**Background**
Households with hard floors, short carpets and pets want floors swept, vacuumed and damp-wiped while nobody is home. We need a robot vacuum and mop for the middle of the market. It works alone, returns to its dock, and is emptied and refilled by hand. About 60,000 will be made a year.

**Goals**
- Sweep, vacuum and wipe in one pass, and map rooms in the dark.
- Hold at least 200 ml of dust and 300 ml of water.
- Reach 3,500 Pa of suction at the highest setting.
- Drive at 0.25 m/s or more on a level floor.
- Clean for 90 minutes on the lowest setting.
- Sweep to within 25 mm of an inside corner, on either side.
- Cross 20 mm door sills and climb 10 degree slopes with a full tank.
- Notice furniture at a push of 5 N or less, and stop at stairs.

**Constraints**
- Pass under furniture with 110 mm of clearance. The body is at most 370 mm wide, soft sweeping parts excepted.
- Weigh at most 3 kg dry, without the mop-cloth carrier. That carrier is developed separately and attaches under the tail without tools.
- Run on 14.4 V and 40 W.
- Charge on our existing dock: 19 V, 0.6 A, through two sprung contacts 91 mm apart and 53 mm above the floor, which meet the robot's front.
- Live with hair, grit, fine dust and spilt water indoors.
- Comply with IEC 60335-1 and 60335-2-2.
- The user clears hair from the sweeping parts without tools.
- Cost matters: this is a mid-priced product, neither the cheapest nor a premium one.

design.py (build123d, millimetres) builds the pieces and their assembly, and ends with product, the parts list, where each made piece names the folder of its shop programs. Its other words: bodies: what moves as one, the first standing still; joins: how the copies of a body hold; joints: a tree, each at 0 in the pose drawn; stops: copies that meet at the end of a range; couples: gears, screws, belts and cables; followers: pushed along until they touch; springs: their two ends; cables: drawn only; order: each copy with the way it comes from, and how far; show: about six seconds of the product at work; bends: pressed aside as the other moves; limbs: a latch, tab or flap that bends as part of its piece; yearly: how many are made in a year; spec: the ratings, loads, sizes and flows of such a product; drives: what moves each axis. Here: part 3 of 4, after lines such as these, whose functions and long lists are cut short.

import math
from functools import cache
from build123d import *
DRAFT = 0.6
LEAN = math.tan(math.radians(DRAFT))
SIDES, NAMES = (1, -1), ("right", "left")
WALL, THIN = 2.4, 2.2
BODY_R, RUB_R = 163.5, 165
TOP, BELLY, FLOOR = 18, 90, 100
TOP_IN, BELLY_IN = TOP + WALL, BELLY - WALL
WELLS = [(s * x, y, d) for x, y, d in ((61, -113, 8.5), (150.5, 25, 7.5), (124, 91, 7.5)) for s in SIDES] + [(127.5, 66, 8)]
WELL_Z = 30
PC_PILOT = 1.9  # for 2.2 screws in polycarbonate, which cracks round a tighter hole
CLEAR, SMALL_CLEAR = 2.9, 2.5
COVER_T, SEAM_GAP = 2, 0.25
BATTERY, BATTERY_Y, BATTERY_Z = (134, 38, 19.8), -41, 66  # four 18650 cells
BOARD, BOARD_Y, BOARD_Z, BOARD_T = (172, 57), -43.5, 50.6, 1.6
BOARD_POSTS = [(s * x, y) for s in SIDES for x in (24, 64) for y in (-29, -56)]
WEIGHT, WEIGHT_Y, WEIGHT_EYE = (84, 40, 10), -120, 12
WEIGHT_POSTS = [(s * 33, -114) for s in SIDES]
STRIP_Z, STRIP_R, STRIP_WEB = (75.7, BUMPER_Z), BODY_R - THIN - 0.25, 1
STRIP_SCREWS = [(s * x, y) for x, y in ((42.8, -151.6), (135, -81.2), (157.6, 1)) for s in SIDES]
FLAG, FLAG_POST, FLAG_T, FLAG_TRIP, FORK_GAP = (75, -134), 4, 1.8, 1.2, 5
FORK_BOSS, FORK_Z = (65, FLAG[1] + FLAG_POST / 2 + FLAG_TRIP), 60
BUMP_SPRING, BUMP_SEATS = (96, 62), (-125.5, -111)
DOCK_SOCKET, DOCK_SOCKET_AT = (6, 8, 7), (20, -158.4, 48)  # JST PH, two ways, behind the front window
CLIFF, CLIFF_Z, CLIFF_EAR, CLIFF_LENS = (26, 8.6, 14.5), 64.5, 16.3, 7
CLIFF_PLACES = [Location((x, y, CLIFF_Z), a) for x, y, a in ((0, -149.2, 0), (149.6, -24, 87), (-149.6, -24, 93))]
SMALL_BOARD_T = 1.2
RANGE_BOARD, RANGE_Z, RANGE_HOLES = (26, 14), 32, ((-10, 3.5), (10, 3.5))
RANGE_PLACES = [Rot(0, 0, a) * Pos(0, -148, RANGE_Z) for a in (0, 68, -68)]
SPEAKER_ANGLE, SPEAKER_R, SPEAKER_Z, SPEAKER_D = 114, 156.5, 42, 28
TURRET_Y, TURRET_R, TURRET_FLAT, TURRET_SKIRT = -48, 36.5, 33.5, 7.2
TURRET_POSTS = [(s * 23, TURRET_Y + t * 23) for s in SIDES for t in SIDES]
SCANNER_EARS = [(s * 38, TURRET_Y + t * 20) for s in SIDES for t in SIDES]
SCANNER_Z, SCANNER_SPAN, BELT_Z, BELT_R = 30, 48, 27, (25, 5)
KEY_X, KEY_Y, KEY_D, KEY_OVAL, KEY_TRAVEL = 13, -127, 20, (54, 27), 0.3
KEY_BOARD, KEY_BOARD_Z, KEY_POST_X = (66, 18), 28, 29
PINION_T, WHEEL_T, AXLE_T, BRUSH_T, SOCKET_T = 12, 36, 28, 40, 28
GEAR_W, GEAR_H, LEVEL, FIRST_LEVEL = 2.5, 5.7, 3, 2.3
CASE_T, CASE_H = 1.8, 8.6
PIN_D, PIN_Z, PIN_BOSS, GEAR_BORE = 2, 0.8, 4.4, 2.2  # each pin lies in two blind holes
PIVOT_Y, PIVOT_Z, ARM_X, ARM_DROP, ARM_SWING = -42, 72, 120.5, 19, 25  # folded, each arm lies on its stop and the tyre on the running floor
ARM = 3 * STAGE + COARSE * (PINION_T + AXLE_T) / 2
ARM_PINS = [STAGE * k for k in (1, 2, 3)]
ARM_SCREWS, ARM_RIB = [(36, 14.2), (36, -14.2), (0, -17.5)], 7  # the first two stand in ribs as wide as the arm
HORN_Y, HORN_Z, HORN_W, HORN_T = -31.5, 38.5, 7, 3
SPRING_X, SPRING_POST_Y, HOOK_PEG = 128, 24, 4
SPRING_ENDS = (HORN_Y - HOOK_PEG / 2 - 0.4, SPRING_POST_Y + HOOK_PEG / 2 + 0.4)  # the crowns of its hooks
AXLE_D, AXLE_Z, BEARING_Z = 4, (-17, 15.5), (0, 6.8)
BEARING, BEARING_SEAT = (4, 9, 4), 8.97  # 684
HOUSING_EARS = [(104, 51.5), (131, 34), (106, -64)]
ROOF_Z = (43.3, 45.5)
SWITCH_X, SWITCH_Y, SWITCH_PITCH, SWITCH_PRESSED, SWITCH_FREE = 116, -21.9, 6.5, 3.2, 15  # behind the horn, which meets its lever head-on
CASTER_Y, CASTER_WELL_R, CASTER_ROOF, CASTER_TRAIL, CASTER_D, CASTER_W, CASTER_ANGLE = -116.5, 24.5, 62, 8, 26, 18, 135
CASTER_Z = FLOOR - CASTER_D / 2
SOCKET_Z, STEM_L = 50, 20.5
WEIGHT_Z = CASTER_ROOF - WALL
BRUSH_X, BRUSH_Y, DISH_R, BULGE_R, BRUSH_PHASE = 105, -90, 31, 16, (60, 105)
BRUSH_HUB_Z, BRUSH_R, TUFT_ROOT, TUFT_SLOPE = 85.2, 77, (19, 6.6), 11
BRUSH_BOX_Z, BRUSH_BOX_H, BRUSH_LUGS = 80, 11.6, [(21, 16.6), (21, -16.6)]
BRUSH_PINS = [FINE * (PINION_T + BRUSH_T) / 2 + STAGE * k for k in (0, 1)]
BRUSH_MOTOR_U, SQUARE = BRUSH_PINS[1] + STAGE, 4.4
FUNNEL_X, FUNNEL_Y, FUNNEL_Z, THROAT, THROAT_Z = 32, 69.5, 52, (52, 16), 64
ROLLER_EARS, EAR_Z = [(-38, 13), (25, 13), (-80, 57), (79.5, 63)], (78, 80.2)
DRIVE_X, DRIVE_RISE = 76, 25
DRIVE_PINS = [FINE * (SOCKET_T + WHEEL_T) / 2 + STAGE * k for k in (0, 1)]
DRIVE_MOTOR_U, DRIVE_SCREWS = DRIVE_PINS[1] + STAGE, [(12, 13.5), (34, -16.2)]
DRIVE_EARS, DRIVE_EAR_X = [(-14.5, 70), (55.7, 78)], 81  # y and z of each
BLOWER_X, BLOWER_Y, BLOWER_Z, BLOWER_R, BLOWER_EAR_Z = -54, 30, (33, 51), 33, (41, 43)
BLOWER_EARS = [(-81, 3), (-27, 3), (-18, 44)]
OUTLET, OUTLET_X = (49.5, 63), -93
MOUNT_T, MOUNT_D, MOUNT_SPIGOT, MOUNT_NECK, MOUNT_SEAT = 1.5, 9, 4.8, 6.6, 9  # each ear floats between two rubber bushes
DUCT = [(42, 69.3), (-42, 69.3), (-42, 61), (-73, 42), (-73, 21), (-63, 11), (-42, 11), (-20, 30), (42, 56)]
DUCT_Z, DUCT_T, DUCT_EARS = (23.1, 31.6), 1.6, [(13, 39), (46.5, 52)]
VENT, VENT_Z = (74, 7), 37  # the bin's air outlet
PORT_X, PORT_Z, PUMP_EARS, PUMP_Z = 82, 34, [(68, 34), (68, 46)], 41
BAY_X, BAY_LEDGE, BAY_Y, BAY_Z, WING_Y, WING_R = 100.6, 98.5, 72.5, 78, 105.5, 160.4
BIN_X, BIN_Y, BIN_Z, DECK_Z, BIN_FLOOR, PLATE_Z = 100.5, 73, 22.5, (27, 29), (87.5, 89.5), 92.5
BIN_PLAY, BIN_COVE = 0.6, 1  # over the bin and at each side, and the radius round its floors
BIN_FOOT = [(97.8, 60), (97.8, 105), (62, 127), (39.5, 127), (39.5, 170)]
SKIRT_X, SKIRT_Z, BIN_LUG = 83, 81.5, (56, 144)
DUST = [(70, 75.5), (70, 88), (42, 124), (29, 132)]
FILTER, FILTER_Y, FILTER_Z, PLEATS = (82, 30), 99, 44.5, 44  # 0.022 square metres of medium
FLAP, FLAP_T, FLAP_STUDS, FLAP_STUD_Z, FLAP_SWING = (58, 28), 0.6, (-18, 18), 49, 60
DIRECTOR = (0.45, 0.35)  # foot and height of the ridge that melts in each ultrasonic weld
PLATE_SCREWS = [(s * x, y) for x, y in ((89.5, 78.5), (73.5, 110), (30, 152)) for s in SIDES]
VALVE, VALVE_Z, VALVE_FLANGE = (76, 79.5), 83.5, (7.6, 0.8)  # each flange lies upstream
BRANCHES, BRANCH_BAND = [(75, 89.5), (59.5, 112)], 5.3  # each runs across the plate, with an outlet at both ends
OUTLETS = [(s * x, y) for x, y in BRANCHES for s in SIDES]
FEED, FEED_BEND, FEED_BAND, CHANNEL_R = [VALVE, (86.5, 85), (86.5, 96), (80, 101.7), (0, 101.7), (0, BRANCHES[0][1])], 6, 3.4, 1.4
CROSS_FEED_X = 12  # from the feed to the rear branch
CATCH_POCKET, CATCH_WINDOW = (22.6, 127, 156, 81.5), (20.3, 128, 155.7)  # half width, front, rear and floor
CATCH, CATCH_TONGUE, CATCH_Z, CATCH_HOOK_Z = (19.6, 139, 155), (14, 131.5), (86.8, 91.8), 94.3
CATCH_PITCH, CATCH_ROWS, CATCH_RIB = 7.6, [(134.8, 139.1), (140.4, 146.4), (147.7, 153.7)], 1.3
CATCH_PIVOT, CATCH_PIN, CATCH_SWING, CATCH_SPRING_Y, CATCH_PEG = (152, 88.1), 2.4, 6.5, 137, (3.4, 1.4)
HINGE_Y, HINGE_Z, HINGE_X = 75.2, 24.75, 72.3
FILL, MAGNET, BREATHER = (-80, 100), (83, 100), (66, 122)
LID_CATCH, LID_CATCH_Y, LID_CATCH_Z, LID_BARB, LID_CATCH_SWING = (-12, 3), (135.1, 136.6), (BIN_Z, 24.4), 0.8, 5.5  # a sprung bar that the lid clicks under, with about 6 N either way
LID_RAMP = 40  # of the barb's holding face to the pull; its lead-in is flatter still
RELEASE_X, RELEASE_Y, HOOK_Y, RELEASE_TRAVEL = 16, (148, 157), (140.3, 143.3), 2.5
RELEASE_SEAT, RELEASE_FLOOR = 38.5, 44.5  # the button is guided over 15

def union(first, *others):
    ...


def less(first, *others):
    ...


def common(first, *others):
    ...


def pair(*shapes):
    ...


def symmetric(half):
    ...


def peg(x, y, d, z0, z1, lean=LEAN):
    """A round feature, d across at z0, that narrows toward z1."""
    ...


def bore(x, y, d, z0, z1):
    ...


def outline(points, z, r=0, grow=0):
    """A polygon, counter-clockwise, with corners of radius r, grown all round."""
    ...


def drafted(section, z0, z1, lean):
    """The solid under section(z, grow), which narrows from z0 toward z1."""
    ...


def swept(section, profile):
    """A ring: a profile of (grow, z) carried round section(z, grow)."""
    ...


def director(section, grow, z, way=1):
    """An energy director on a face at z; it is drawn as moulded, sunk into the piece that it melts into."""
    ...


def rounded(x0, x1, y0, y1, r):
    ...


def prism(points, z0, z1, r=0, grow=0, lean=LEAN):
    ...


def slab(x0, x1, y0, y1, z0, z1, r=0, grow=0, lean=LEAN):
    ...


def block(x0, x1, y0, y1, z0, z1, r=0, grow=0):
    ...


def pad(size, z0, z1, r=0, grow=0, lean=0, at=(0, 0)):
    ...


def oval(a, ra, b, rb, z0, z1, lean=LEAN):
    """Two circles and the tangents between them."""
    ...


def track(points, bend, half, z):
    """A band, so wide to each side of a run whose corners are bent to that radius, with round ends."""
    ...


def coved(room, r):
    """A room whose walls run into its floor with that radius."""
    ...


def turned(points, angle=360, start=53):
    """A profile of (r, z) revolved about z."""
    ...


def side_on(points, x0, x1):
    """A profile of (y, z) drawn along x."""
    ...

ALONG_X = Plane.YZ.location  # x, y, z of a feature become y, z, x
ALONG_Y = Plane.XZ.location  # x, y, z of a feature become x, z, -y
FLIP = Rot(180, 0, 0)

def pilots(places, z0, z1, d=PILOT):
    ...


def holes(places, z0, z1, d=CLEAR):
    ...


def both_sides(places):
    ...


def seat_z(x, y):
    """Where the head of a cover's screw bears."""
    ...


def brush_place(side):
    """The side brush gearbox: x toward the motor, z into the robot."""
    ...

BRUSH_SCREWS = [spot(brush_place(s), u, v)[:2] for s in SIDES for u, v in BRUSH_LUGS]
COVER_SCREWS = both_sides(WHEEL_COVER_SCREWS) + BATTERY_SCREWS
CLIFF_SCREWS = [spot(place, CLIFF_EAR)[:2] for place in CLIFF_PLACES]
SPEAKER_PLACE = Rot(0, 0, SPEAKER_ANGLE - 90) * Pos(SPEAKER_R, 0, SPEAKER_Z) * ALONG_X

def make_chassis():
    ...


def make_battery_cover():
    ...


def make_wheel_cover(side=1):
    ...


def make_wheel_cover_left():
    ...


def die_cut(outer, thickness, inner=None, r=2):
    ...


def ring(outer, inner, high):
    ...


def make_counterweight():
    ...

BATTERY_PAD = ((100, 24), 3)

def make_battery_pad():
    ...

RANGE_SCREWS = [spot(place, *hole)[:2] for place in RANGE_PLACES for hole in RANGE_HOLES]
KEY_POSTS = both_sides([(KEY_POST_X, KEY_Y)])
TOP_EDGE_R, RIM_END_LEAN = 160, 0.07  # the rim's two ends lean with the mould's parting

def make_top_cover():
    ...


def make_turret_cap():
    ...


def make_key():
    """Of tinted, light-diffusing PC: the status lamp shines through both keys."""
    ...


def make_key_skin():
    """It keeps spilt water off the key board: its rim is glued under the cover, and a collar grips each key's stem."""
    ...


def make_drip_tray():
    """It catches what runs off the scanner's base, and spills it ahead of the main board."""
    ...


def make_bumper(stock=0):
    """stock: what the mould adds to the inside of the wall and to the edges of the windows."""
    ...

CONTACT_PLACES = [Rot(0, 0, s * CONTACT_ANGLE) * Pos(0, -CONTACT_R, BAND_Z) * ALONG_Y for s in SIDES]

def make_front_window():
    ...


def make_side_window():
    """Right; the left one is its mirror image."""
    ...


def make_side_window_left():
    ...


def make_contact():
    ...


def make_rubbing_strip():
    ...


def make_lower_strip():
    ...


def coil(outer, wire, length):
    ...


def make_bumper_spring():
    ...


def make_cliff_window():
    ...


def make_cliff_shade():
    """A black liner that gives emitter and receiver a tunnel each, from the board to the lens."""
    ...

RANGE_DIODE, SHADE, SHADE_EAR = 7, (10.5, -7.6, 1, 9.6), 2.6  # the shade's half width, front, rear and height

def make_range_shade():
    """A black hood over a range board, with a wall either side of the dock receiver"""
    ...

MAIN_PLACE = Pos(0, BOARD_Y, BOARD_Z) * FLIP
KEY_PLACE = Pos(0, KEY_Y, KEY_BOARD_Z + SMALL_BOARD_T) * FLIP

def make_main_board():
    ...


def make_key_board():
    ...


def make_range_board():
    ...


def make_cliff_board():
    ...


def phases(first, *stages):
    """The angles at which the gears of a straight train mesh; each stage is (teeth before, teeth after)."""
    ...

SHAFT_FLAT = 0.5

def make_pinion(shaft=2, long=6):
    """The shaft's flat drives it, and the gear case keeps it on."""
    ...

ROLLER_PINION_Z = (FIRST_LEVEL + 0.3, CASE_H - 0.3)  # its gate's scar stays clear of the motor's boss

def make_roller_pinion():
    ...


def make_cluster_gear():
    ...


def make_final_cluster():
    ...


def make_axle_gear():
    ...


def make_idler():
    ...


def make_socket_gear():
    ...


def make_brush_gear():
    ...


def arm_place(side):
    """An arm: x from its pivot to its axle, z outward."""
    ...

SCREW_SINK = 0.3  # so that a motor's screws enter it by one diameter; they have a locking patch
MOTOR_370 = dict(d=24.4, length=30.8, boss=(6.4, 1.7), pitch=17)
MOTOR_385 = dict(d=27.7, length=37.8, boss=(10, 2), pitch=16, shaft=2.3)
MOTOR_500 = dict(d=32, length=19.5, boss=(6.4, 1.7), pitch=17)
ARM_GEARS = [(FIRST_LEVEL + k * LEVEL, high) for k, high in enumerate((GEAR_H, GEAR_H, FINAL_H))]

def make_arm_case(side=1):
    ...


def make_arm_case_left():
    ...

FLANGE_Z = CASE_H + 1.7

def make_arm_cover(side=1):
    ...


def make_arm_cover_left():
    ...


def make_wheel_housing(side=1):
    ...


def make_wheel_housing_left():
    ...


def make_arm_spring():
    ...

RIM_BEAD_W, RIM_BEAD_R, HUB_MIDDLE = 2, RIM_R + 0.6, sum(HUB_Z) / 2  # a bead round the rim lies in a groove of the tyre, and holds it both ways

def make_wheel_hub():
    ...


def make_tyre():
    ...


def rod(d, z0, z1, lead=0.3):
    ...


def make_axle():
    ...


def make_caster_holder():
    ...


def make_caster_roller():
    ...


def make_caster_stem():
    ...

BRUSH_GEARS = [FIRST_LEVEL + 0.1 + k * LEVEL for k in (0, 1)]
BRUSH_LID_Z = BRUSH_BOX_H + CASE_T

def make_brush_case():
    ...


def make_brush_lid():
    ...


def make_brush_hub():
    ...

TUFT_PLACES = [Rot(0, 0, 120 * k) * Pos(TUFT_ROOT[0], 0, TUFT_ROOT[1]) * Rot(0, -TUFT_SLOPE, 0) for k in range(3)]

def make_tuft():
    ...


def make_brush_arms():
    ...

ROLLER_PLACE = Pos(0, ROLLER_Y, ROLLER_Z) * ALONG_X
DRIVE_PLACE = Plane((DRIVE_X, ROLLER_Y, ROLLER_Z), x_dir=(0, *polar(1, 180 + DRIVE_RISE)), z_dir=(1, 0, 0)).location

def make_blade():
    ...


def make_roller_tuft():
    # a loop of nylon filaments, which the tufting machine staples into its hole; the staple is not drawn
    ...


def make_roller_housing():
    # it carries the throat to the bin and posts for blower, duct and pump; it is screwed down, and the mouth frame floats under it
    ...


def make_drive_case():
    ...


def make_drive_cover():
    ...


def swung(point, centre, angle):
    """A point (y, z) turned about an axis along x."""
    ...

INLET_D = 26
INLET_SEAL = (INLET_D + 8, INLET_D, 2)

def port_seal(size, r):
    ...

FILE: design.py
def make_vent_seal():
    return port_seal(VENT, 2)


def make_inlet_seal():
    return ring(*INLET_SEAL)


def make_blower_mount():
    bore_r, neck = MOUNT_SPIGOT / 2, (BLOWER_EAR_Z[0] - BLOWER_EAR_Z[1]) / 2 + 0.1
    with BuildPart() as bush:
        with BuildSketch(Plane.XZ):
            Polygon((bore_r, neck), (MOUNT_NECK / 2, neck), (MOUNT_NECK / 2, 0), (MOUNT_D / 2, 0), (MOUNT_D / 2, MOUNT_T), (bore_r, MOUNT_T), align=None)
        revolve()
    return bush.part


def vent(y0, y1):
    return ALONG_Y * pad(VENT, -y0, -y1, 2, at=(0, VENT_Z))


def make_duct():
    z0, z1 = DUCT_Z
    shell = lambda grow: union(prism(DUCT, z0, z1 + grow, 0, grow), common(prism(DUCT, z0, 44.5 + grow, 0, grow), slab(-60, 60, 61.5 - grow, 80, z0, 50)))
    with BuildPart() as duct:
        add([shell(0), *[oval((x, y), 3.3, (x - 3.5, y + 6), 3.3, z1 - 2, z1, 0) for x, y in DUCT_EARS]])
        add([shell(-DUCT_T), bore(BLOWER_X, BLOWER_Y, INLET_D, z0, z1), vent(66.5, 72), *holes(DUCT_EARS, z1 - 3, z1)], mode=Mode.SUBTRACT)
    return duct.part


def make_duct_lid():
    z = DUCT_Z[0]
    with BuildPart() as lid:
        add([prism(DUCT, z - DUCT_T, z, lean=0), less(prism(DUCT, z, z + 1, 0, -DUCT_T - 0.15, 0), prism(DUCT, z, z + 2, 0, -DUCT_T - 1.3, 0))])
        add(director(lambda z, grow: outline(DUCT, z, 0, grow), -DUCT_T / 2, z))
    return lid.part


def make_exhaust():
    def tube(grow):
        neck = slab(*OUTLET, BLOWER_Z[0] + 0.3, BLOWER_Z[1] - 0.3, OUTLET_X + 5, -112, 1, grow, -LEAN)
        ends = [outline([(OUTLET[0], z0), (y, z0), (y, z1), (OUTLET[0], z1)], x, 1, grow + more) for x, y, z0, z1, more in ((-112, OUTLET[1], BLOWER_Z[0] + 0.3, BLOWER_Z[1] - 0.3, 19 * LEAN + 5 * LEAN), (-160, 92, 24.5, 62, 0.8))]
        return ALONG_X * union(neck, Solid.make_loft(ends, ruled=True))

    with BuildPart() as exhaust:
        add(tube(1.4))
        add(tube(0.08), mode=Mode.SUBTRACT)
        add(bore(0, 0, 2 * (BODY_R - WALL - 1), 0, 80), mode=Mode.INTERSECT)
    return exhaust.part


HOSE_Y = (54, BIN_Y - 0.1)


def make_air_hose():
    """Its mouth is a funnel, which finds the spigot of the bin's air valve and seals round it."""
    y0, y1 = HOSE_Y
    with BuildPart() as hose:
        with BuildSketch(Plane.XZ):
            Polygon((1.25, y0), (2.6, y0), (2.6, 68.4), (4.5, 68.4), (4.5, 70), (3.25, 70), (3.25, 72), (4.6, 72), (4.6, y1), (2.6, y1), (1.25, y1 - 1.4), align=None)
        revolve()
    return hose.part


# ================================================================ bin
def dust(z0, z1, grow=0, lean=LEAN):
    return prism(symmetric(DUST), z0, z1, 0, grow, lean)


def dust_rim(z, grow):
    return outline(symmetric(DUST), z, 0, grow)


def tank_rim(z, grow):
    x, y, r = BIN_X + grow, BIN_Y - grow, BODY_R - 0.7 + grow
    rear = math.sqrt(r * r - x * x)
    return Wire([*Wire.make_polygon([(-x, rear, z), (-x, y, z), (x, y, z), (x, rear, z)], close=False).edges(), Edge.make_three_point_arc((x, rear, z), (0, r, z), (-x, rear, z))])

def stud_holes(y0):
    return [ALONG_Y * bore(x, FLAP_STUD_Z, 2.4, -y0, -79) for x in FLAP_STUDS]


def bin_body(inset):
    """The bin's outside, or inset by its wall the inside."""
    z0, z1 = DECK_Z[1], BIN_FLOOR[1] - inset
    envelope = common(slab(-BIN_X, BIN_X, BIN_Y, 200, z0, z1, grow=-inset), peg(0, 0, 2 * (BODY_R - 1.35 * inset), z0, z1))
    return common(envelope, union(block(-120, 120, 60, 200, 0, BAY_Z - inset), prism(symmetric(BIN_FOOT), 70, BELLY + 1, 0, 0.1 - inset)))


def air_port(y0):
    return ALONG_Y * union(bore(PORT_X, PORT_Z, 6, -y0, -77), bore(PORT_X, PORT_Z, VALVE_FLANGE[0] + 0.1, -y0, -BIN_Y - VALVE_FLANGE[1]))


CATCH_STOP_Z = swung((CATCH_SPRING_Y - CATCH_PEG[0] / 2, CATCH_Z[0] - CATCH_PEG[1]), CATCH_PIVOT, CATCH_SWING)[1]


def make_bin():
    deck = DECK_Z[1]
    x, y0, y1, roof = CATCH_POCKET
    with BuildPart() as tub:
        add(bin_body(0))
        wing = less(peg(0, 0, 2 * BODY_R, deck, SKIRT_Z), peg(0, 0, 2 * (WING_R + 0.3), deck, SKIRT_Z, -LEAN))
        rim = less(peg(0, 0, 2 * BODY_R, deck, BIN_Z), peg(0, 0, 2 * (BODY_R - 1.5), deck, BIN_Z, -LEAN))
        add([*pair(common(wing, slab(SKIRT_X - 0.6, 170, WING_Y + 0.6, 170, deck, SKIRT_Z))), common(rim, slab(-170, 170, WING_Y + 0.6, 170, deck, BIN_Z))])
        add(pair(slab(BIN_LUG[0] - 2, BIN_LUG[0] + 2, BIN_LUG[1] - 5, BIN_LUG[1] + 5, BAY_Z - 1, BAY_Z + 3, 1, lean=0.1)))
        # the tank lies round the dust chamber
        pocket = slab(-x, x, y0, y1, BELLY, roof - 1.8, 3, 1.8)
        solid = [dust(deck, BELLY, 1.6, -LEAN), pocket, peg(*VALVE, 9.4, BELLY, VALVE_Z), *[peg(u, v, 5.4 if v > 80 else 8, BELLY, 81.5) for u, v in PLATE_SCREWS]]
        add([less(coved(bin_body(2), BIN_COVE), *solid), dust(deck, FILTER_Z), less(coved(dust(FILTER_Z, BIN_FLOOR[0], -1.1), BIN_COVE), pocket)], mode=Mode.SUBTRACT)
        # the mop catch's pocket, with a saddle for each trunnion and a post for the spring
        (pivot_y, pivot_z), r = CATCH_PIVOT, CATCH_PIN / 2 + 0.15
        cheeks = pair(slab(CATCH[0] + 0.4, x + 1, pivot_y - 3.2, y1 + 1, BELLY, roof - 1, lean=-LEAN))
        add(less(slab(-x, x, y0, y1, BIN_FLOOR[1], roof, 3), *cheeks, peg(0, CATCH_SPRING_Y, CATCH_PEG[0] + 0.2, CATCH_STOP_Z, roof - 1, -LEAN)), mode=Mode.SUBTRACT)
        add(ALONG_X * oval((pivot_y, pivot_z), r, (pivot_y, BELLY + 1), r + 0.1, -x, x, 0), mode=Mode.SUBTRACT)
        add([ALONG_Y * pad(THROAT, -70, -79, 3, at=(0, THROAT_Z)), vent(70, 77), air_port(70), *stud_holes(70)], mode=Mode.SUBTRACT)
        add([peg(*VALVE, 6.1, BIN_FLOOR[1], VALVE_Z), *pilots(PLATE_SCREWS, BIN_FLOOR[1], 83, PC_PILOT)], mode=Mode.SUBTRACT)
    return tub.part


def release_cup(grow, z0, z1, lean=LEAN):
    return slab(-RELEASE_X - 1.4, RELEASE_X + 1.4, HOOK_Y[0] - 0.7, RELEASE_Y[1] + 0.5, z0, z1, 2.2, grow, lean)


RELEASE_SPRING_Y = sum(RELEASE_Y) / 2 - 0.3


def hinge_pin_hole(side, d, x0):
    return ALONG_X * bore(HINGE_Y, HINGE_Z, d, side * x0, side * (HINGE_X + 5))


def make_deck():
    # closes the tank and carries lid, fill plug and release button
    z0, z1 = DECK_Z
    with BuildPart() as deck:
        add(common(block(-BIN_X, BIN_X, BIN_Y, 200, z0, z1), bore(0, 0, 2 * (BODY_R - 1.6), z0, z1)))
        # a tongue locates it in the tank, and a director runs along the top of each wall
        tongue = swept(tank_rim, [(-3.3, z1), (-2.15, z1), (-2.3, z1 + 1), (-3.25, z1 + 1)])
        parting_wall = director(lambda z, grow: outline(symmetric([(DUST[0][0], 60), *DUST[1:]]), z, 0, grow), 0.8, z1)
        add([less(tongue, dust(z0, z1 + 2, 1.9, 0)), director(tank_rim, -1.35, z1), common(parting_wall, block(-80, 80, BIN_Y + 1.35, 150, z0, z1 + 1))])
        add([release_cup(1.4, z1, RELEASE_FLOOR + 1.5), peg(*FILL, 15.4, z1, z1 + 3), peg(*MAGNET, 9, z0, z0 - 3)])
        add([dust(z0 - 1, z1 + 1, -0.13, 0), dust(z0, z0 + 0.6, 0.47, 1), release_cup(0, z0, RELEASE_FLOOR), peg(*FILL, 12, z0, z1 + 4), bore(*MAGNET, 6.1, z0 - 3, z0), bore(*BREATHER, 2, z0, z1)], mode=Mode.SUBTRACT)
        add(pad((2, 4), z0, z1 + RELEASE_TRAVEL, 0.4, lean=LEAN, at=(RELEASE_X + 0.9, RELEASE_Y[0])), mode=Mode.SUBTRACT)  # a groove for the button's gate scar
        add(pair(side_on([(BIN_Y, z0 + 1), (BIN_Y, HINGE_Z - 1.2), (HINGE_Y - 1, BIN_Z), (HINGE_Y + 1.6, BIN_Z), (HINGE_Y + 3.6, z0), (HINGE_Y + 3.6, z0 + 1)], HINGE_X + 0.25, HINGE_X + 4.5)))
        add([hinge_pin_hole(s, PIN_D + 0.04, HINGE_X) for s in SIDES], mode=Mode.SUBTRACT)
        add([peg(0, RELEASE_SPRING_Y, 5.8, RELEASE_FLOOR, RELEASE_SEAT), peg(0, RELEASE_SPRING_Y, 3.6, RELEASE_SEAT, RELEASE_SEAT - 3)])
        add(peg(0, RELEASE_SPRING_Y, 2.6, RELEASE_FLOOR + 1.5, RELEASE_SEAT + 1.5), mode=Mode.SUBTRACT)
    return deck.part


SEAL_INSET, SEAL_H = 3.2, 3.4
# A band with a lip 0.8 thick, which the wall bends in by 0.4: it slides with about 5 N, and the suction presses it on
BIN_LIP = [(-SEAL_INSET, 0), (0.8 - SEAL_INSET, 0), (0.8 - SEAL_INSET, 2.3), (-0.23, 0.6), (0.27, 1.25), (0.7 - SEAL_INSET, SEAL_H), (-SEAL_INSET, SEAL_H)]
LID_TAB = (30, 50, 115, 133)
LID_SWING, BIN_TRAVEL = 180, 150  # the open lid lies flat on the deck's edge


def make_bin_seal():
    # one rings the lid's spigot and one the filter frame
    with BuildPart() as seal:
        add(swept(dust_rim, BIN_LIP))
    return seal.part


def make_bin_lid():
    z, r, ceiling = DECK_Z[0], DECK_Z[0] - HINGE_Z, BIN_Z + 1.8
    tip, edge, barb = z + SEAL_H + 0.1, DUST[-1][1] + 2, LID_CATCH_Y[0] + LID_BARB
    ramp = lambda y: (y, LID_CATCH_Z[1] + (y - LID_CATCH_Y[0]) / math.tan(math.radians(LID_RAMP)))
    with BuildPart() as lid:
        add([common(dust(z, BIN_Z, 2.2), block(-80, 80, HINGE_Y, 150, 0, 40)), *pair(slab(*LID_TAB, ceiling, BIN_Z, 3))])  # with two finger tabs
        add(dust(z, ceiling, 0.6), mode=Mode.SUBTRACT)
        add(side_on([(edge, z), ramp(edge), ramp(barb), (barb, z - 1.45), (barb - 1, z)], -2, 2))
        add([ALONG_X * bore(HINGE_Y, HINGE_Z, 2 * r, -HINGE_X + 0.05, HINGE_X - 0.05), block(-71, 71, HINGE_Y, HINGE_Y + r + 0.4, BIN_Z + 1, z)])
        add(less(dust(BIN_Z + 1, tip, 0.04 - SEAL_INSET), dust(BIN_Z + 1, tip, -SEAL_INSET - 1.4, -LEAN)))
        add(pair(slab(19, 20.4, FILTER_Y - 10, FILTER_Y + 12, BIN_Z + 1, FILTER_SEAT - SPONGE_T - FILTER_T - 0.1)))  # these hold the filter down against the suction
        add([hinge_pin_hole(s, PIN_D + 0.2, HINGE_X - 5.7) for s in SIDES], mode=Mode.SUBTRACT)
    return lid.part


def channels(feed, branch, well, z0, z1, lean=0, cross=False):
    """The feed winds round the front branch and enters it in the middle; feed, branch and well are half widths."""
    runs = [(FEED, feed), (OUTLETS[:2], branch), (OUTLETS[2:], branch), *[([(CROSS_FEED_X, FEED[-2][1]), (CROSS_FEED_X, BRANCHES[1][1])], feed - 0.2)] * cross]
    bands = [drafted(lambda z, grow: track(run, FEED_BEND, half + grow, z), z0, z1, lean) for run, half in runs]
    return union(*bands, peg(*VALVE, 2 * well, z0, z1, lean))


PLATE_SEAT, PLATE_GATE, PLATE_RELIEF = BIN_FLOOR[1] + 1.1, (0, 120), 0.35


def make_floor_plate():
    z0, face, band = BIN_FLOOR[1], PLATE_Z - 2 * PLATE_RELIEF, PLATE_Z - PLATE_RELIEF
    x, y0, y1 = CATCH_WINDOW
    sheet = lambda inset, z0, z1: common(prism(symmetric(BIN_FOOT), z0, z1, 4, -1.4 - inset, 0), block(-120, 120, BIN_Y + 0.8 + inset, 200, 80, 100), bore(0, 0, 2 * (BODY_R - 1 - inset), 80, 100))
    with BuildPart() as plate:
        add(sheet(0, z0, face))
        # raised on its face: a bead round the rim, a frame round the catch, a band and a ridge along each channel, and a pip at the gate
        frame = less(block(-x, x, y0, 170, z0, PLATE_Z, 3, 4.7), block(-x, x, y0, 170, z0, PLATE_Z, 3, 2))
        add([less(sheet(0.6, z0 + 1, PLATE_Z), sheet(2.2, z0, PLATE_Z)), common(frame, sheet(1, z0 + 1, PLATE_Z)), peg(*PLATE_GATE, 3.4, face, PLATE_Z, 1)])
        add(channels(FEED_BAND, BRANCH_BAND, 5, face, band))
        add(channels(CHANNEL_R + 0.4, CHANNEL_R + 0.9, 3.4, band, PLATE_Z))
        foot, high = DIRECTOR
        ridge = lambda more, lean: channels(CHANNEL_R + more, CHANNEL_R + more + 0.3, 3.4 + more, z0, z0 - high, lean, True)
        add(less(ridge(0.45 + foot, 0.55), ridge(0.45, -0.55)))  # the director that seals the channels
        add([channels(CHANNEL_R, CHANNEL_R + 0.3, 3.4, z0, z0 + 1.2, cross=True), block(-x, x, y0, y1, 80, 100, 2.5)], mode=Mode.SUBTRACT)
        add(peg(*PLATE_GATE, 5, z0, z0 + 0.6, 0.3), mode=Mode.SUBTRACT)  # room for the scar of the bin's gate
        add(holes(OUTLETS, 80, 100, 1.4) + holes(PLATE_SCREWS, PLATE_SEAT, 100, 4.4) + holes(PLATE_SCREWS, 80, 100, SMALL_CLEAR), mode=Mode.SUBTRACT)
    return plate.part


def make_mop_catch():
    """A ribbed pad that steps down to a tongue with a hook bar; it rocks on two trunnions at its rear."""
    (x, y0, y1), (half, tip), (z0, z1) = CATCH, CATCH_TONGUE, CATCH_Z
    plan = [(half, tip), (half, y0), (x, y0), (x, y1)]
    with BuildPart() as catch:
        add(prism(symmetric(plan), z0, z1, 0.8))
        add(side_on([(tip + 0.1, z1), (tip + 3.1, z1), (tip + 1, CATCH_HOOK_Z), (tip + 0.15, CATCH_HOOK_Z)], 0.9 - half, half - 0.9))  # its ramp faces the rear
        for (front, rear), count in zip(CATCH_ROWS, (3, 5, 5)):
            cell = slab((CATCH_RIB - CATCH_PITCH) / 2, (CATCH_PITCH - CATCH_RIB) / 2, front, rear, z1, z0 + 1.5, 1)
            cell = cell.fillet(0.75, cell.edges().group_by(Axis.Z)[0])
            add([Pos(CATCH_PITCH * (k - (count - 1) / 2)) * cell for k in range(count)], mode=Mode.SUBTRACT)
        # trunnions, two ears that rest under the floor plate, and the spring's peg
        reach = CATCH_POCKET[0] - 0.4
        add(pair(ALONG_X * Pos(*CATCH_PIVOT) * rod(CATCH_PIN, x - 0.8, reach, 0.3), block(x - 0.8, reach, y0 + 1.5, y0 + 5.5, BIN_FLOOR[1] - 1.8, BIN_FLOOR[1])))
        add(peg(0, CATCH_SPRING_Y, CATCH_PEG[0], z0 - CATCH_PEG[1], z0, -LEAN))
    return catch.part


CATCH_SPRING_SIZE = (4.8, 0.4, CATCH_Z[0] - CATCH_POCKET[3])


def make_catch_spring():
    return coil(*CATCH_SPRING_SIZE)


def make_release():
    z = DECK_Z[0]
    y0, y1 = RELEASE_Y
    with BuildPart() as release:
        add([slab(-RELEASE_X, RELEASE_X, y0, y1 - 0.6, z + 1, TOP + 0.4, 3), release_cup(-0.25, z, RELEASE_FLOOR - RELEASE_TRAVEL)])
        add(side_on([(HOOK_Y[0], z), (HOOK_Y[0] + 0.1, TOP_IN + 2.4), (HOOK_Y[1] - 0.8, TOP_IN + 0.2), (HOOK_Y[1] - 0.07, TOP_IN + 0.2), (HOOK_Y[1], z)], -8, 8))
        add([release_cup(-1.55, RELEASE_FLOOR - RELEASE_TRAVEL, z + 1.8, LEAN), slab(-RELEASE_X, RELEASE_X, y0, y1 - 0.6, z + 2, TOP_IN, 3, -1.4)], mode=Mode.SUBTRACT)
    return release.part


RELEASE_SPRING_SIZE = (4.8, 0.45, RELEASE_SEAT - TOP_IN)


def make_release_spring():
    return coil(*RELEASE_SPRING_SIZE)


def make_retainer():
    z = DECK_Z[0]
    with BuildPart() as retainer:
        add(block(-RELEASE_X - 4.5, RELEASE_X + 4.5, HOOK_Y[0] - 3.6, RELEASE_Y[1] + 2.4, z - 1.6, z, 4))
        root, (y0, y1) = LID_CATCH[0], LID_CATCH_Y
        add([block(root - 4, root, y0, y1 + 2.4, LID_CATCH_Z[0], z), block(*LID_CATCH, y0, y1, *LID_CATCH_Z), director(rounded(-RELEASE_X - 1.4, RELEASE_X + 1.4, HOOK_Y[0] - 0.7, RELEASE_Y[1] + 0.5, 2.2), 0.9, z)])
        add([block(-RELEASE_X, RELEASE_X, RELEASE_Y[0], RELEASE_Y[1] - 0.6, 20, 30, 3, 0.25), block(-8, 8, *HOOK_Y, 20, 30, grow=0.25)], mode=Mode.SUBTRACT)
    return retainer.part


FILTER_SEAT, SPONGE_T, FILTER_T = FILTER_Z - 1.5, 2, 10
FILTER_GRIPS = [(s * 52, 90) for s in SIDES]


def make_filter_frame():
    at = (0, FILTER_Y)
    with BuildPart() as frame:
        add([dust(FILTER_SEAT, FILTER_Z, -0.35, 0), pad(FILTER, FILTER_SEAT, FILTER_SEAT - SPONGE_T - FILTER_T, 2, 1.5, LEAN, at)])
        add([pad(FILTER, FILTER_SEAT, 28, 2, 0, -LEAN, at), *[pad((18.5, FILTER[1] - 3), 40, 50, 1.5, at=(20 * k - 30, FILTER_Y)) for k in range(4)]], mode=Mode.SUBTRACT)
        top = FILTER_SEAT - SEAL_H - 0.1
        add(less(dust(FILTER_SEAT, top, 0.01 - SEAL_INSET), dust(FILTER_SEAT, top, -SEAL_INSET - 1.4, -LEAN)))
        add([pad((2, 16), FILTER_SEAT, BIN_Z + 1.85, lean=LEAN, at=grip) for grip in FILTER_GRIPS])
    return frame.part


SPONGE = (FILTER, SPONGE_T)


def make_sponge():
    return die_cut(*SPONGE)


FLAP_WALL = 3.45  # the bin's wall at the studs


def make_dust_flap():
    """It hangs inside the bin by two barbed studs; 30 Pa of suction lifts it, and the dirt presses it shut"""
    stud = turned([(0, 0), (1.3, 0), (1.3, -FLAP_WALL), (1.8, -FLAP_WALL), (0.9, -FLAP_WALL - 1.5), (0, -FLAP_WALL - 1.5)])
    with BuildPart() as flap:
        with BuildSketch():
            with Locations((0, 2.5 - FLAP[1] / 2)):
                RectangleRounded(*FLAP, 3)
        extrude(amount=FLAP_T)
        add([Pos(x, 0) * stud for x in FLAP_STUDS])
    return flap.part


def make_fill_plug():
    with BuildPart() as plug:
        with BuildSketch(Plane.XZ):
            Polygon((0, -1.8), (8.6, -1.8), (9, -1.3), (9, 0), (6.3, 0), (6.3, 4.2), (5.5, 5), (4.2, 5), (4.3, 0), (0, 0), align=None)
        revolve()
        add(oval((0, -5), 4, (0, -12), 3, -1.8, 0, 0))
    return plug.part


# ================================================================ bought parts
def screw(d, length, head, high, point):
    """A cross-recessed pan head screw."""
    with BuildPart() as part:
        with BuildSketch(Plane.XZ):
            Polygon((0, -length), (d / 2 - point * 0.5, -length), (d / 2, point - length), (d / 2, 0), (head / 2, 0), (head / 2, 0.57 * high), (0.33 * head, high), (0, high), align=None)
        revolve()
        add([pad(size, high, 0.4 * high, lean=0.08) for size in ((0.5 * head, 0.13 * head), (0.13 * head, 0.5 * head))], mode=Mode.SUBTRACT)
    return part.part


@cache
def tapping(d, length):
    return screw(d, length, round(1.9 * d, 1), 0.83 * d, 0.8 * d)


def motor_screw():
    return screw(2.5, 4, 5, 2.1, 0.3)


def motor(d, length, boss, pitch, shaft=2, encoder=False):
    """A brushed can motor: its face on z = 0, its shaft toward +z."""
    with BuildPart() as can:
        with BuildSketch(Plane.XZ):
            Polygon((0, boss[1]), (boss[0] / 2, boss[1]), (boss[0] / 2, 0), (d / 2 - 0.7, 0), (d / 2, -0.7), (d / 2, 3 - length), (d / 2 - 0.4, 3 - length), (d / 2 - 0.4, -length), (3.5, -length), (3.5, -length - 1.5), (0, -length - 1.5), align=None)
        revolve()
        add([pad((2.6, 0.5), -length, -length - 2.5, at=(0, s * d / 3)) for s in SIDES])
        if encoder:  # its board, magnet disc and socket
            add([bore(0, 0, d - 1.4, -length - 1.4, -length - 2.6), bore(0, 0, 12, -length - 2.6, -length - 6), pad((4, 12), -length - 2.6, -length - 7.5, at=(-8, 0))])
        add([bore(0, 0, shaft + 0.04, -3, 3), *holes([(0, s * pitch / 2) for s in SIDES], -3, 0, 2.5)], mode=Mode.SUBTRACT)
    return can.part


def motor_shaft(d=2):
    return less(rod(d, -2.9, 8, 0.2), block(-2, SHAFT_FLAT - d / 2, -2, 2, 2.1, 9))


def motor_threads(pitch, **_):
    return [{"male": False, "d": 2.5, "pitch": 0.45, "from": [0, s * pitch / 2, 0], "to": [0, s * pitch / 2, -3]} for s in SIDES]


def bearing_rings():
    """684: 4 x 9 x 4."""
    shielded = union(ring(BEARING[1], 7.8, BEARING[2]), Pos(0, 0, 0.3) * ring(8, 5.7, BEARING[2] - 0.6))
    return ring(5.6, BEARING[0], BEARING[2]), shielded


def make_battery():
    with BuildPart() as pack:
        with BuildSketch(Plane.YZ):
            with Locations((0, BATTERY[2] / 2)):
                RectangleRounded(*BATTERY[1:], 9)
        extrude(amount=BATTERY[0] / 2, both=True)
    return pack.part


def make_blower():
    z0, z1 = BLOWER_Z
    volute = lambda wall: union(bore(BLOWER_X, BLOWER_Y, 2 * (BLOWER_R - wall), z0 + wall, z1 - wall),
                                ALONG_X * block(OUTLET[0], OUTLET[1], z0 + 0.3, z1 - 0.3, OUTLET_X, BLOWER_X - 6, 1 + wall, -wall))
    with BuildPart() as blower:
        add([volute(0), bore(BLOWER_X, BLOWER_Y, 30, z1, z1 + 4.2)])
        add([oval((x, y), 4.8, ((3 * x + BLOWER_X) / 4, (3 * y + BLOWER_Y) / 4), 4.8, *BLOWER_EAR_Z, 0) for x, y in BLOWER_EARS])
        add([volute(1.5), bore(BLOWER_X, BLOWER_Y, INLET_D - 2, z0, z0 + 2), bore(BLOWER_X, BLOWER_Y, 3.04, z1 - 2, z1 + 3), *holes(BLOWER_EARS, 38, 46, MOUNT_NECK)], mode=Mode.SUBTRACT)
    return blower.part


def make_impeller():
    z0, z1 = BLOWER_Z[0] + 2.5, BLOWER_Z[1] - 2
    with BuildPart() as impeller:
        add([bore(0, 0, 50, z1 - 1.2, z1), peg(0, 0, 16, z1 - 1, z1 - 7, 0.6), bore(0, 0, 3, z1 - 1, z1 + 4.9), Pos(0, 0, z0) * ring(50, INLET_D - 2, 1)])
        add([Rot(0, 0, 40 * k) * prism([(13, 0), (19, 5), (20, 14), (19, 14), (18.2, 5.5), (12.6, 1)], z0 + 0.5, z1 - 0.5, lean=0) for k in range(9)])
    return impeller.part


def make_pump():
    with BuildPart() as pump:
        add([pad((14, 14), -30, -50, 3, at=(PORT_X, PORT_Z)), common(bore(PORT_X, PORT_Z, 15.4, -12, -30), pad((20, 12), -10, -32, at=(PORT_X, PORT_Z))), bore(PORT_X, PORT_Z, 3, -50, -60)])
        add(ALONG_Y.inverse() * block(PUMP_EARS[0][0] - 3.5, PORT_X, PUMP_EARS[0][1] - 3.5, PUMP_EARS[1][1] + 3.5, PUMP_Z - 2, PUMP_Z, 2))
        add([bore(PORT_X, PORT_Z, 1.6, -45, -61), *[ALONG_Y.inverse() * hole for hole in holes(PUMP_EARS, 35, 45)]], mode=Mode.SUBTRACT)
    return pump.part


def make_valve(spigot=0):
    """A cartridge with its flange upstream; what closes it is not drawn."""
    r, t = VALVE_FLANGE[0] / 2, VALVE_FLANGE[1]
    mouth = [(0.8, -t - spigot), (1.1, -t - spigot), (1.4, -t - spigot + 0.6), (1.4, -t)] if spigot else [(0.8, -t)]
    with BuildPart() as valve:
        with BuildSketch(Plane.XZ):
            Polygon(*mouth, (r, -t), (r, 0), (2.95, 0), (2.95, 5.4), (0.8, 5.4), align=None)
        revolve()
    return valve.part


def make_filter():
    pitch = (FILTER[0] - 3) / PLEATS
    with BuildPart() as media:
        add(pad(FILTER, 0, FILTER_T, 2, 0.4))
        add([ALONG_Y * prism([(x - pitch * 0.35, 0), (x + pitch * 0.35, 0), (x, FILTER_T - 0.7)], 1.5 - FILTER[1] / 2, FILTER[1] / 2 - 1.5, lean=0) for x in (pitch * (k - (PLEATS - 1) / 2) for k in range(PLEATS))], mode=Mode.SUBTRACT)
    return media.part


def make_scanner_base():
    z = SCANNER_Z
    ears = [(x, y - TURRET_Y) for x, y in SCANNER_EARS]
    with BuildPart() as base:
        add([oval((0, 0), 33, (0, SCANNER_SPAN), 14, z, z + 2, 0), bore(0, 0, 66, z, z + 8), bore(0, 0, 20, z - 10, z)])
        add([oval((x, y), 3.6, (x * 0.7, y * 0.7), 5, z, z + 2, 0) for x, y in ears])
        add([*holes(ears, z - 1, z + 3), bore(0, SCANNER_SPAN, 6.55, z - 1, z + 3)], mode=Mode.SUBTRACT)
    return base.part


def make_scanner_head():
    r = BELT_R[0]
    with BuildPart() as head:
        with BuildSketch(Plane.YZ):
            Polygon((0, 4), (26, 4), (27.5, 5.5), (27.5, 24), (r + 0.8, 24.5), (r + 0.8, BELT_Z - 1), (r - 0.75, BELT_Z - 0.8), (r - 0.75, BELT_Z + 0.8), (r + 0.8, BELT_Z + 1), (r + 0.8, SCANNER_Z - 0.3),
                    (10.03, SCANNER_Z - 0.3), (10.03, SCANNER_Z - 10.05), (0, SCANNER_Z - 10.05), align=None)
        revolve()
        add([Rot(0, 0, -75) * ALONG_Y * bore(x, 11.5, d, 16, 30) for x, d in ((-13, 8), (13, 10))], mode=Mode.SUBTRACT)  # laser and lens
    return head.part


def make_scanner_pulley():
    r, z = BELT_R[1], SCANNER_Z + 2 - BELT_Z
    with BuildPart() as pulley:
        with BuildSketch(Plane.XZ):
            Polygon((0, -2.9), (1, -2.9), (1, z - 1.8), (r + 0.8, z - 1.8), (r + 0.8, z - 1), (r - 0.75, z - 0.8), (r - 0.75, z + 0.8), (r + 0.8, z + 1), (r + 0.8, z + 1.8), (0, z + 1.8), align=None)
        revolve()
    return pulley.part


def make_scanner_belt():
    track = oval((0, 0), BELT_R[0], (0, SCANNER_SPAN), BELT_R[1], BELT_Z, BELT_Z + 1, 0).faces().sort_by(Axis.Z)[0].outer_wire()
    with BuildPart() as belt:
        with BuildSketch(Plane(track @ 0, z_dir=track % 0)):
            Circle(0.75)
        sweep(path=track)
    return belt.part


def make_speaker():
    with BuildPart() as speaker:
        with BuildSketch(Plane.XZ):
            Polygon((0, -0.8), (5, -1.8), (12, -0.6), (12.5, 0), (SPEAKER_D / 2, 0), (SPEAKER_D / 2, -2.6), (7.5, -3.2), (7.5, -5), (0, -5), align=None)
        revolve()
    return speaker.part


def make_fork():
    """Right; the slot lies along y."""
    x = FLAG[0] - FORK_BOSS[0]
    with BuildPart() as fork:
        add([block(-3, x + FORK_GAP / 2 + 3, -3, 3, -2, 0, 1), *[block(x + s * FORK_GAP / 2, x + s * (FORK_GAP / 2 + 2.9), -2, 2, 0, 8) for s in SIDES]])
        add(bore(0, 0, SMALL_CLEAR, -3, 1), mode=Mode.SUBTRACT)
    return fork.part


def make_dock_socket():
    """With the harness's plug in it."""
    with BuildPart() as socket:
        add([pad(DOCK_SOCKET[:2], 0, DOCK_SOCKET[2] - 1.5, 0.4), pad(DOCK_SOCKET[:2], 1, DOCK_SOCKET[2], 1, -0.7)])
    return socket.part


def make_bin_sensor():
    with BuildPart() as sensor:
        add(pad((6, 14), 0, 3, 1))
    return sensor.part


SWITCH_HINGE, SWITCH_T = (-5.4, 5.3), 5.8


def make_drop_switch():
    with BuildPart() as case:
        add([block(-6.4, 6.4, -1.5, 5, 0, SWITCH_T), *[block(x - 0.45, x + 0.45, -3, -1.5, 2.65, 3.15) for x in (-5.08, 0, 5.08)]])
        add([block(-6.2, -4.6, 5, 6.1, z, z + 1.2) for z in (0, SWITCH_T - 1.2)])
        add(holes([(s * SWITCH_PITCH / 2, 0) for s in SIDES], 0, 6, 2), mode=Mode.SUBTRACT)
    return case.part


def make_drop_lever():
    with BuildPart() as lever:
        add([block(0, 12.4, -0.1, 0.1, 1.3, SWITCH_T - 1.3), bore(0, 0, 0.56, 1.22, SWITCH_T - 1.22)])
    return lever.part


def make_tact_body():
    with BuildPart() as body:
        add([pad((6, 6), 0, 3.5), *[pad((9, 0.7), 0, 0.3, at=(0, s * 2.25)) for s in SIDES]])
        add(bore(0, 0, 3.6, 2.7 - KEY_TRAVEL, 4), mode=Mode.SUBTRACT)
    return body.part


def make_tact_button():
    return rod(3.5, 2.7, 5, 0.15)


# ================================================================ where the pieces lie
TIP_Y = TURRET_Y + TURRET_FLAT
TILT = math.degrees(math.atan2(TOP, math.sqrt(TOP_EDGE_R**2 - (RELEASE_X + 1) ** 2) - TIP_Y))
POSE = Pos(0, TIP_Y) * Rot(-TILT, 0, 0) * Pos(0, -TIP_Y)

ARMS = [POSE * arm_place(s) for s in SIDES]
BRUSH_BOXES = [POSE * brush_place(s) for s in SIDES]
BRUSHES = [POSE * Pos(s * BRUSH_X, BRUSH_Y, BRUSH_HUB_Z) * Rot(0, 0, a) for s, a in zip(SIDES, BRUSH_PHASE)]
ROLLER, DRIVE = POSE * ROLLER_PLACE, POSE * DRIVE_PLACE
CASTER = POSE * Pos(0, CASTER_Y) * Rot(0, 0, CASTER_ANGLE)
CASTER_AXLE = CASTER * Pos(CASTER_TRAIL, 0, CASTER_Z) * ALONG_Y
TURRET = POSE * Pos(0, TURRET_Y)
SCANNER_MOTOR = TURRET * Pos(0, SCANNER_SPAN, SCANNER_Z + 2) * FLIP
SWITCHES = [POSE * Plane((s * SWITCH_X, SWITCH_Y, ROOF_Z[0] - SWITCH_T * (s < 0)), x_dir=(s, 0, 0), z_dir=(0, 0, -s)).location for s in SIDES]
FORKS = [POSE * Pos(s * FORK_BOSS[0], FORK_BOSS[1], FORK_Z) * Rot(0, 0, 90 - 90 * s) for s in SIDES]
TACTS = [POSE * KEY_PLACE * Pos(s * KEY_X, 0, SMALL_BOARD_T) for s in SIDES]
REARWARD = Rot(-90, 0, 0)  # turns z toward the rear
LEANING = Rot(-90 - DRAFT, 0, 0)  # and lies on a drafted wall
FLAP_PLACE = POSE * Pos(0, DUST[0][1] + 1.1 + LEAN * (FLAP_STUD_Z - FILTER_Z), FLAP_STUD_Z) * LEANING
ROLLER_PHASE = 119
ROLLER_CORE = ROLLER * Rot(0, 0, ROLLER_PHASE)

CLUSTER = (PINION_T, WHEEL_T)
ARM_PHASES = phases(0, CLUSTER, CLUSTER, CLUSTER, (PINION_T, AXLE_T))
BRUSH_PHASES = [phases(-a, (BRUSH_T, PINION_T), CLUSTER[::-1], CLUSTER[::-1]) for a in BRUSH_PHASE]
DRIVE_PHASES = phases(ROLLER_PHASE - 135 - DRIVE_RISE, (SOCKET_T, WHEEL_T), CLUSTER[::-1], CLUSTER[::-1])


def geared(frame, u, z, angle):
    return frame * Pos(u, 0, z) * Rot(0, 0, angle)


def from_belly(places, z):
    """Screws that are driven from the belly's side."""
    return [POSE * Pos(x, y, z) for x, y in places]


def from_top(places, z):
    return [place * FLIP for place in from_belly(places, z)]


def face_screws(frame, pitch, **_):
    return [frame * Pos(0, s * pitch / 2, CASE_T - SCREW_SINK) for s in SIDES]


BRUSH_MOTORS = [box * Pos(BRUSH_MOTOR_U, 0, BRUSH_LID_Z) * FLIP for box in BRUSH_BOXES]
ROLLER_MOTOR = DRIVE * Pos(DRIVE_MOTOR_U)
WHEEL_BEARINGS = [arm * Pos(ARM, 0, z) for arm in ARMS for z in BEARING_Z]

if __name__ == "__main__":
    inner_ring, outer_ring = bearing_rings()
    cluster, pinion, shaft, blade, bristles, tuft = make_cluster_gear(), make_pinion(), motor_shaft(), make_blade(), make_roller_tuft(), make_tuft()
    assembly = Compound(children=[
        POSE * make_chassis(),  # Chassis-1
        POSE * make_battery_cover(),  # Battery cover-1
        POSE * make_wheel_cover(),  # Right wheel cover-1
        POSE * make_wheel_cover_left(),  # Left wheel cover-1
        *[POSE * Pos(x, y, seat_z(x, y)) * tapping(2.2, 6.5) for x, y in COVER_SCREWS],  # Cover screw
        POSE * Pos(0, BATTERY_Y, BATTERY_Z) * make_battery(),  # Battery-1
        POSE * Pos(0, BATTERY_Y, BELLY - COVER_T - BATTERY_PAD[1]) * make_battery_pad(),  # Battery pad-1
        POSE * MAIN_PLACE * make_main_board(),  # Main board-1
        *[place * tapping(2.6, 8) for place in from_top(BOARD_POSTS, BOARD_Z - BOARD_T)],  # Board screw

        POSE * Pos(0, WEIGHT_Y, WEIGHT_Z - WEIGHT[2]) * make_counterweight(),  # Counterweight-1
        *[place * tapping(2.6, 16) for place in from_top(WEIGHT_POSTS, WEIGHT_Z - WEIGHT[2])],  # Weight screw
        POSE * SPEAKER_PLACE * make_speaker(),  # Speaker-1
        *[POSE * place * make_cliff_window() for place in CLIFF_PLACES],  # Cliff window
        *[POSE * place * make_cliff_shade() for place in CLIFF_PLACES],  # Cliff shade
        *[POSE * place * Pos(0, 0, -1.5 - SMALL_BOARD_T) * make_cliff_board() for place in CLIFF_PLACES],  # Cliff board
        *[place * tapping(2.2, 9.5) for place in from_top(CLIFF_SCREWS, CLIFF_Z - 1.5 - SMALL_BOARD_T)],  # Cliff screw
        *[place * make_fork() for place in FORKS],  # Bumper sensor
        *[place * Pos(0, 0, -2) * FLIP * tapping(2.2, 6.5) for place in FORKS],  # Sensor screw

        POSE * make_top_cover(),  # Top cover-1
        *[place * tapping(2.6, 9.5) for place in from_belly([well[:2] for well in WELLS], WELL_Z + THIN)],  # Top screw
        TURRET * make_turret_cap(),  # Turret cap-1
        *[place * tapping(2.2, 9.5) for place in from_belly(TURRET_POSTS, TOP_IN + 2)],  # Cap screw
        TURRET * make_scanner_base(),  # Scanner base-1
        TURRET * make_scanner_head(),  # Scanner head-1
        SCANNER_MOTOR * motor(24.4, 12.3, (6.4, 1.2), 17),  # Scanner motor-1
        SCANNER_MOTOR * make_scanner_pulley(),  # Scanner pulley-1
        TURRET * make_scanner_belt(),  # Scanner belt-1
        *[place * tapping(2.6, 8) for place in from_belly(SCANNER_EARS, SCANNER_Z + 2)],  # Scanner screw
        POSE * make_drip_tray(),  # Drip tray-1
        *[POSE * Pos(s * KEY_X, KEY_Y, TOP) * make_key() for s in SIDES],  # Key
        POSE * make_key_skin(),  # Key skin-1
        POSE * KEY_PLACE * make_key_board(),  # Key board-1
        *[place * make_tact_body() for place in TACTS],  # Key switch
        *[place * make_tact_button() for place in TACTS],  # Key plunger
        *[place * tapping(2.2, 6.5) for place in from_belly(KEY_POSTS, KEY_BOARD_Z + SMALL_BOARD_T)],  # Key screw
        *[POSE * place * make_range_board() for place in RANGE_PLACES],  # Range board
        *[POSE * place * Pos(0, 0, SMALL_BOARD_T) * make_range_shade() for place in RANGE_PLACES],  # Range shade
        *[place * tapping(2.2, 9.5) for place in from_belly(RANGE_SCREWS, RANGE_Z + SMALL_BOARD_T + SHADE_EAR)],  # Range screw
        POSE * Pos(*MAGNET, TOP_IN) * make_bin_sensor(),  # Bin sensor-1

        POSE * make_bumper(),  # Bumper-1
        POSE * make_front_window(),  # Front window-1
        POSE * make_side_window(),  # Right window-1
        POSE * make_side_window_left(),  # Left window-1
        *[POSE * place * make_contact() for place in CONTACT_PLACES],  # Charging contact
        POSE * Pos(*DOCK_SOCKET_AT) * REARWARD * make_dock_socket(),  # Dock socket-1
        POSE * make_rubbing_strip(),  # Rubbing strip-1
        POSE * make_lower_strip(),  # Lower strip-1
        *[place * tapping(2.2, 6.5) for place in from_belly(STRIP_SCREWS, STRIP_Z[1] - 1.1)],  # Strip screw
        *[POSE * Pos(s * BUMP_SPRING[0], BUMP_SEATS[0], BUMP_SPRING[1]) * REARWARD * make_bumper_spring() for s in SIDES],  # Bumper spring

        POSE * make_wheel_housing(),  # Right wheel housing-1
        POSE * make_wheel_housing_left(),  # Left wheel housing-1
        *[place * tapping(2.6, 8) for place in from_top(both_sides(HOUSING_EARS), PIVOT_Z - THIN)],  # Housing screw
        *[place * make_drop_switch() for place in SWITCHES],  # Drop switch
        *[place * Pos(*SWITCH_HINGE) * Rot(0, 0, SWITCH_PRESSED) * make_drop_lever() for place in SWITCHES],  # Drop lever
        *[POSE * Pos(s * SPRING_X, SPRING_ENDS[0], HORN_Z) * REARWARD * Rot(0, 0, 90) * make_arm_spring() for s in SIDES],  # Arm spring
        ARMS[0] * make_arm_case(),  # Right arm case-1
        ARMS[1] * make_arm_case_left(),  # Left arm case-1
        ARMS[0] * make_arm_cover(),  # Right arm cover-1
        ARMS[1] * make_arm_cover_left(),  # Left arm cover-1
        *[arm * Pos(u, s * v, FLANGE_Z) * tapping(2.2, 6.5) for s, arm in zip(SIDES, ARMS) for u, v in ARM_SCREWS],  # Arm screw
        *[arm * motor(**MOTOR_370, encoder=True) for arm in ARMS],  # Wheel motor
        *[geared(arm, 0, 0, ARM_PHASES[0]) * shaft for arm in ARMS],  # Wheel motor shaft
        *[place * motor_screw() for arm in ARMS for place in face_screws(arm, **MOTOR_370)],  # Wheel motor screw
        *[geared(arm, 0, FIRST_LEVEL - 0.1, ARM_PHASES[0]) * pinion for arm in ARMS],  # Wheel pinion
        *[arm * Pos(u, 0, PIN_Z) * rod(PIN_D, 0, 16, 0.2) for arm in ARMS for u in ARM_PINS],  # Arm pin
        *[geared(arm, ARM_PINS[k], ARM_GEARS[k][0], ARM_PHASES[k + 1]) * cluster for arm in ARMS for k in (0, 1)],  # Wheel cluster gear
        *[geared(arm, ARM_PINS[2], ARM_GEARS[2][0], ARM_PHASES[3]) * make_final_cluster() for arm in ARMS],  # Final cluster gear
        *[geared(arm, ARM, BEARING_Z[1] + BEARING[2], ARM_PHASES[4]) * make_axle_gear() for arm in ARMS],  # Axle gear
        *[place * inner_ring for place in WHEEL_BEARINGS],  # Wheel bearing inner ring
        *[place * outer_ring for place in WHEEL_BEARINGS],  # Wheel bearing outer ring
        *[arm * Pos(ARM) * make_axle() for arm in ARMS],  # Axle
        *[arm * Pos(ARM) * make_wheel_hub() for arm in ARMS],  # Wheel hub
        *[arm * Pos(ARM, 0, HUB_MIDDLE) * make_tyre() for arm in ARMS],  # Tyre

        CASTER * make_caster_holder(),  # Caster holder-1
        CASTER * Pos(0, 0, SOCKET_Z - 0.2) * make_caster_stem(),  # Caster stem-1
        CASTER_AXLE * Pos(0, 0, -12) * rod(3, 0, 24),  # Caster axle-1
        CASTER_AXLE * make_caster_roller(),  # Caster roller-1

        *[box * make_brush_case() for box in BRUSH_BOXES],  # Brush gear case
        *[box * make_brush_lid() for box in BRUSH_BOXES],  # Brush gear lid
        *[place * tapping(2.6, 9.5) for place in from_top(BRUSH_SCREWS, BRUSH_BOX_Z - BRUSH_LID_Z)],  # Brush box screw
        *[place * motor(**MOTOR_500) for place in BRUSH_MOTORS],  # Brush motor
        *[geared(place, 0, 0, -turns[3]) * shaft for place, turns in zip(BRUSH_MOTORS, BRUSH_PHASES)],  # Brush motor shaft
        *[place * motor_screw() for frame in BRUSH_MOTORS for place in face_screws(frame, **MOTOR_500)],  # Brush motor screw
        *[geared(place, 0, FIRST_LEVEL - 0.1, -turns[3]) * pinion for place, turns in zip(BRUSH_MOTORS, BRUSH_PHASES)],  # Brush pinion
        *[box * Pos(u, 0, PIN_Z) * rod(PIN_D, 0, 12, 0.2) for box in BRUSH_BOXES for u in BRUSH_PINS],  # Brush pin
        *[geared(box, BRUSH_PINS[k], BRUSH_GEARS[k] + GEAR_H, turns[k + 1]) * FLIP * cluster for box, turns in zip(BRUSH_BOXES, BRUSH_PHASES) for k in (0, 1)],  # Brush cluster gear
        *[geared(box, 0, 0, turns[0]) * make_brush_gear() for box, turns in zip(BRUSH_BOXES, BRUSH_PHASES)],  # Brush shaft gear
        *[place * make_brush_hub() for place in BRUSHES],  # Brush hub
        *[place * make_brush_arms() for place in BRUSHES],  # Brush arms
        *[brush * place * tuft for brush in BRUSHES for place in TUFT_PLACES],  # Tuft

        POSE * make_roller_housing(),  # Roller housing-1
        *[place * tapping(2.6, 8) for place in from_top(ROLLER_EARS, EAR_Z[0])],  # Roller housing screw
        DRIVE * make_drive_case(),  # Roller gear case-1
        DRIVE * make_drive_cover(),  # Roller gear cover-1
        *[DRIVE * Pos(u, v, FLANGE_Z) * tapping(2.2, 6.5) for u, v in DRIVE_SCREWS],  # Roller gear screw
        *[POSE * Pos(DRIVE_EAR_X, y, z) * FLIP * tapping(2.6, 8) for y, z in DRIVE_EARS],  # Roller drive screw
        ROLLER_MOTOR * motor(**MOTOR_385),  # Roller motor-1
        geared(ROLLER_MOTOR, 0, 0, DRIVE_PHASES[3]) * motor_shaft(MOTOR_385["shaft"]),  # Roller motor shaft-1
        *[place * motor_screw() for place in face_screws(ROLLER_MOTOR, **MOTOR_385)],  # Roller motor screw
        geared(ROLLER_MOTOR, 0, ROLLER_PINION_Z[0], DRIVE_PHASES[3]) * make_roller_pinion(),  # Roller pinion-1
        *[DRIVE * Pos(u, 0, PIN_Z) * rod(PIN_D, 0, 10, 0.2) for u in DRIVE_PINS],  # Roller gear pin
        geared(DRIVE, DRIVE_PINS[1], FIRST_LEVEL, DRIVE_PHASES[2]) * cluster,  # Roller cluster gear-1
        geared(DRIVE, DRIVE_PINS[0], FIRST_LEVEL + LEVEL, DRIVE_PHASES[1]) * make_idler(),  # Idler gear-1
        geared(DRIVE, 0, 0, DRIVE_PHASES[0]) * make_socket_gear(),  # Socket gear-1
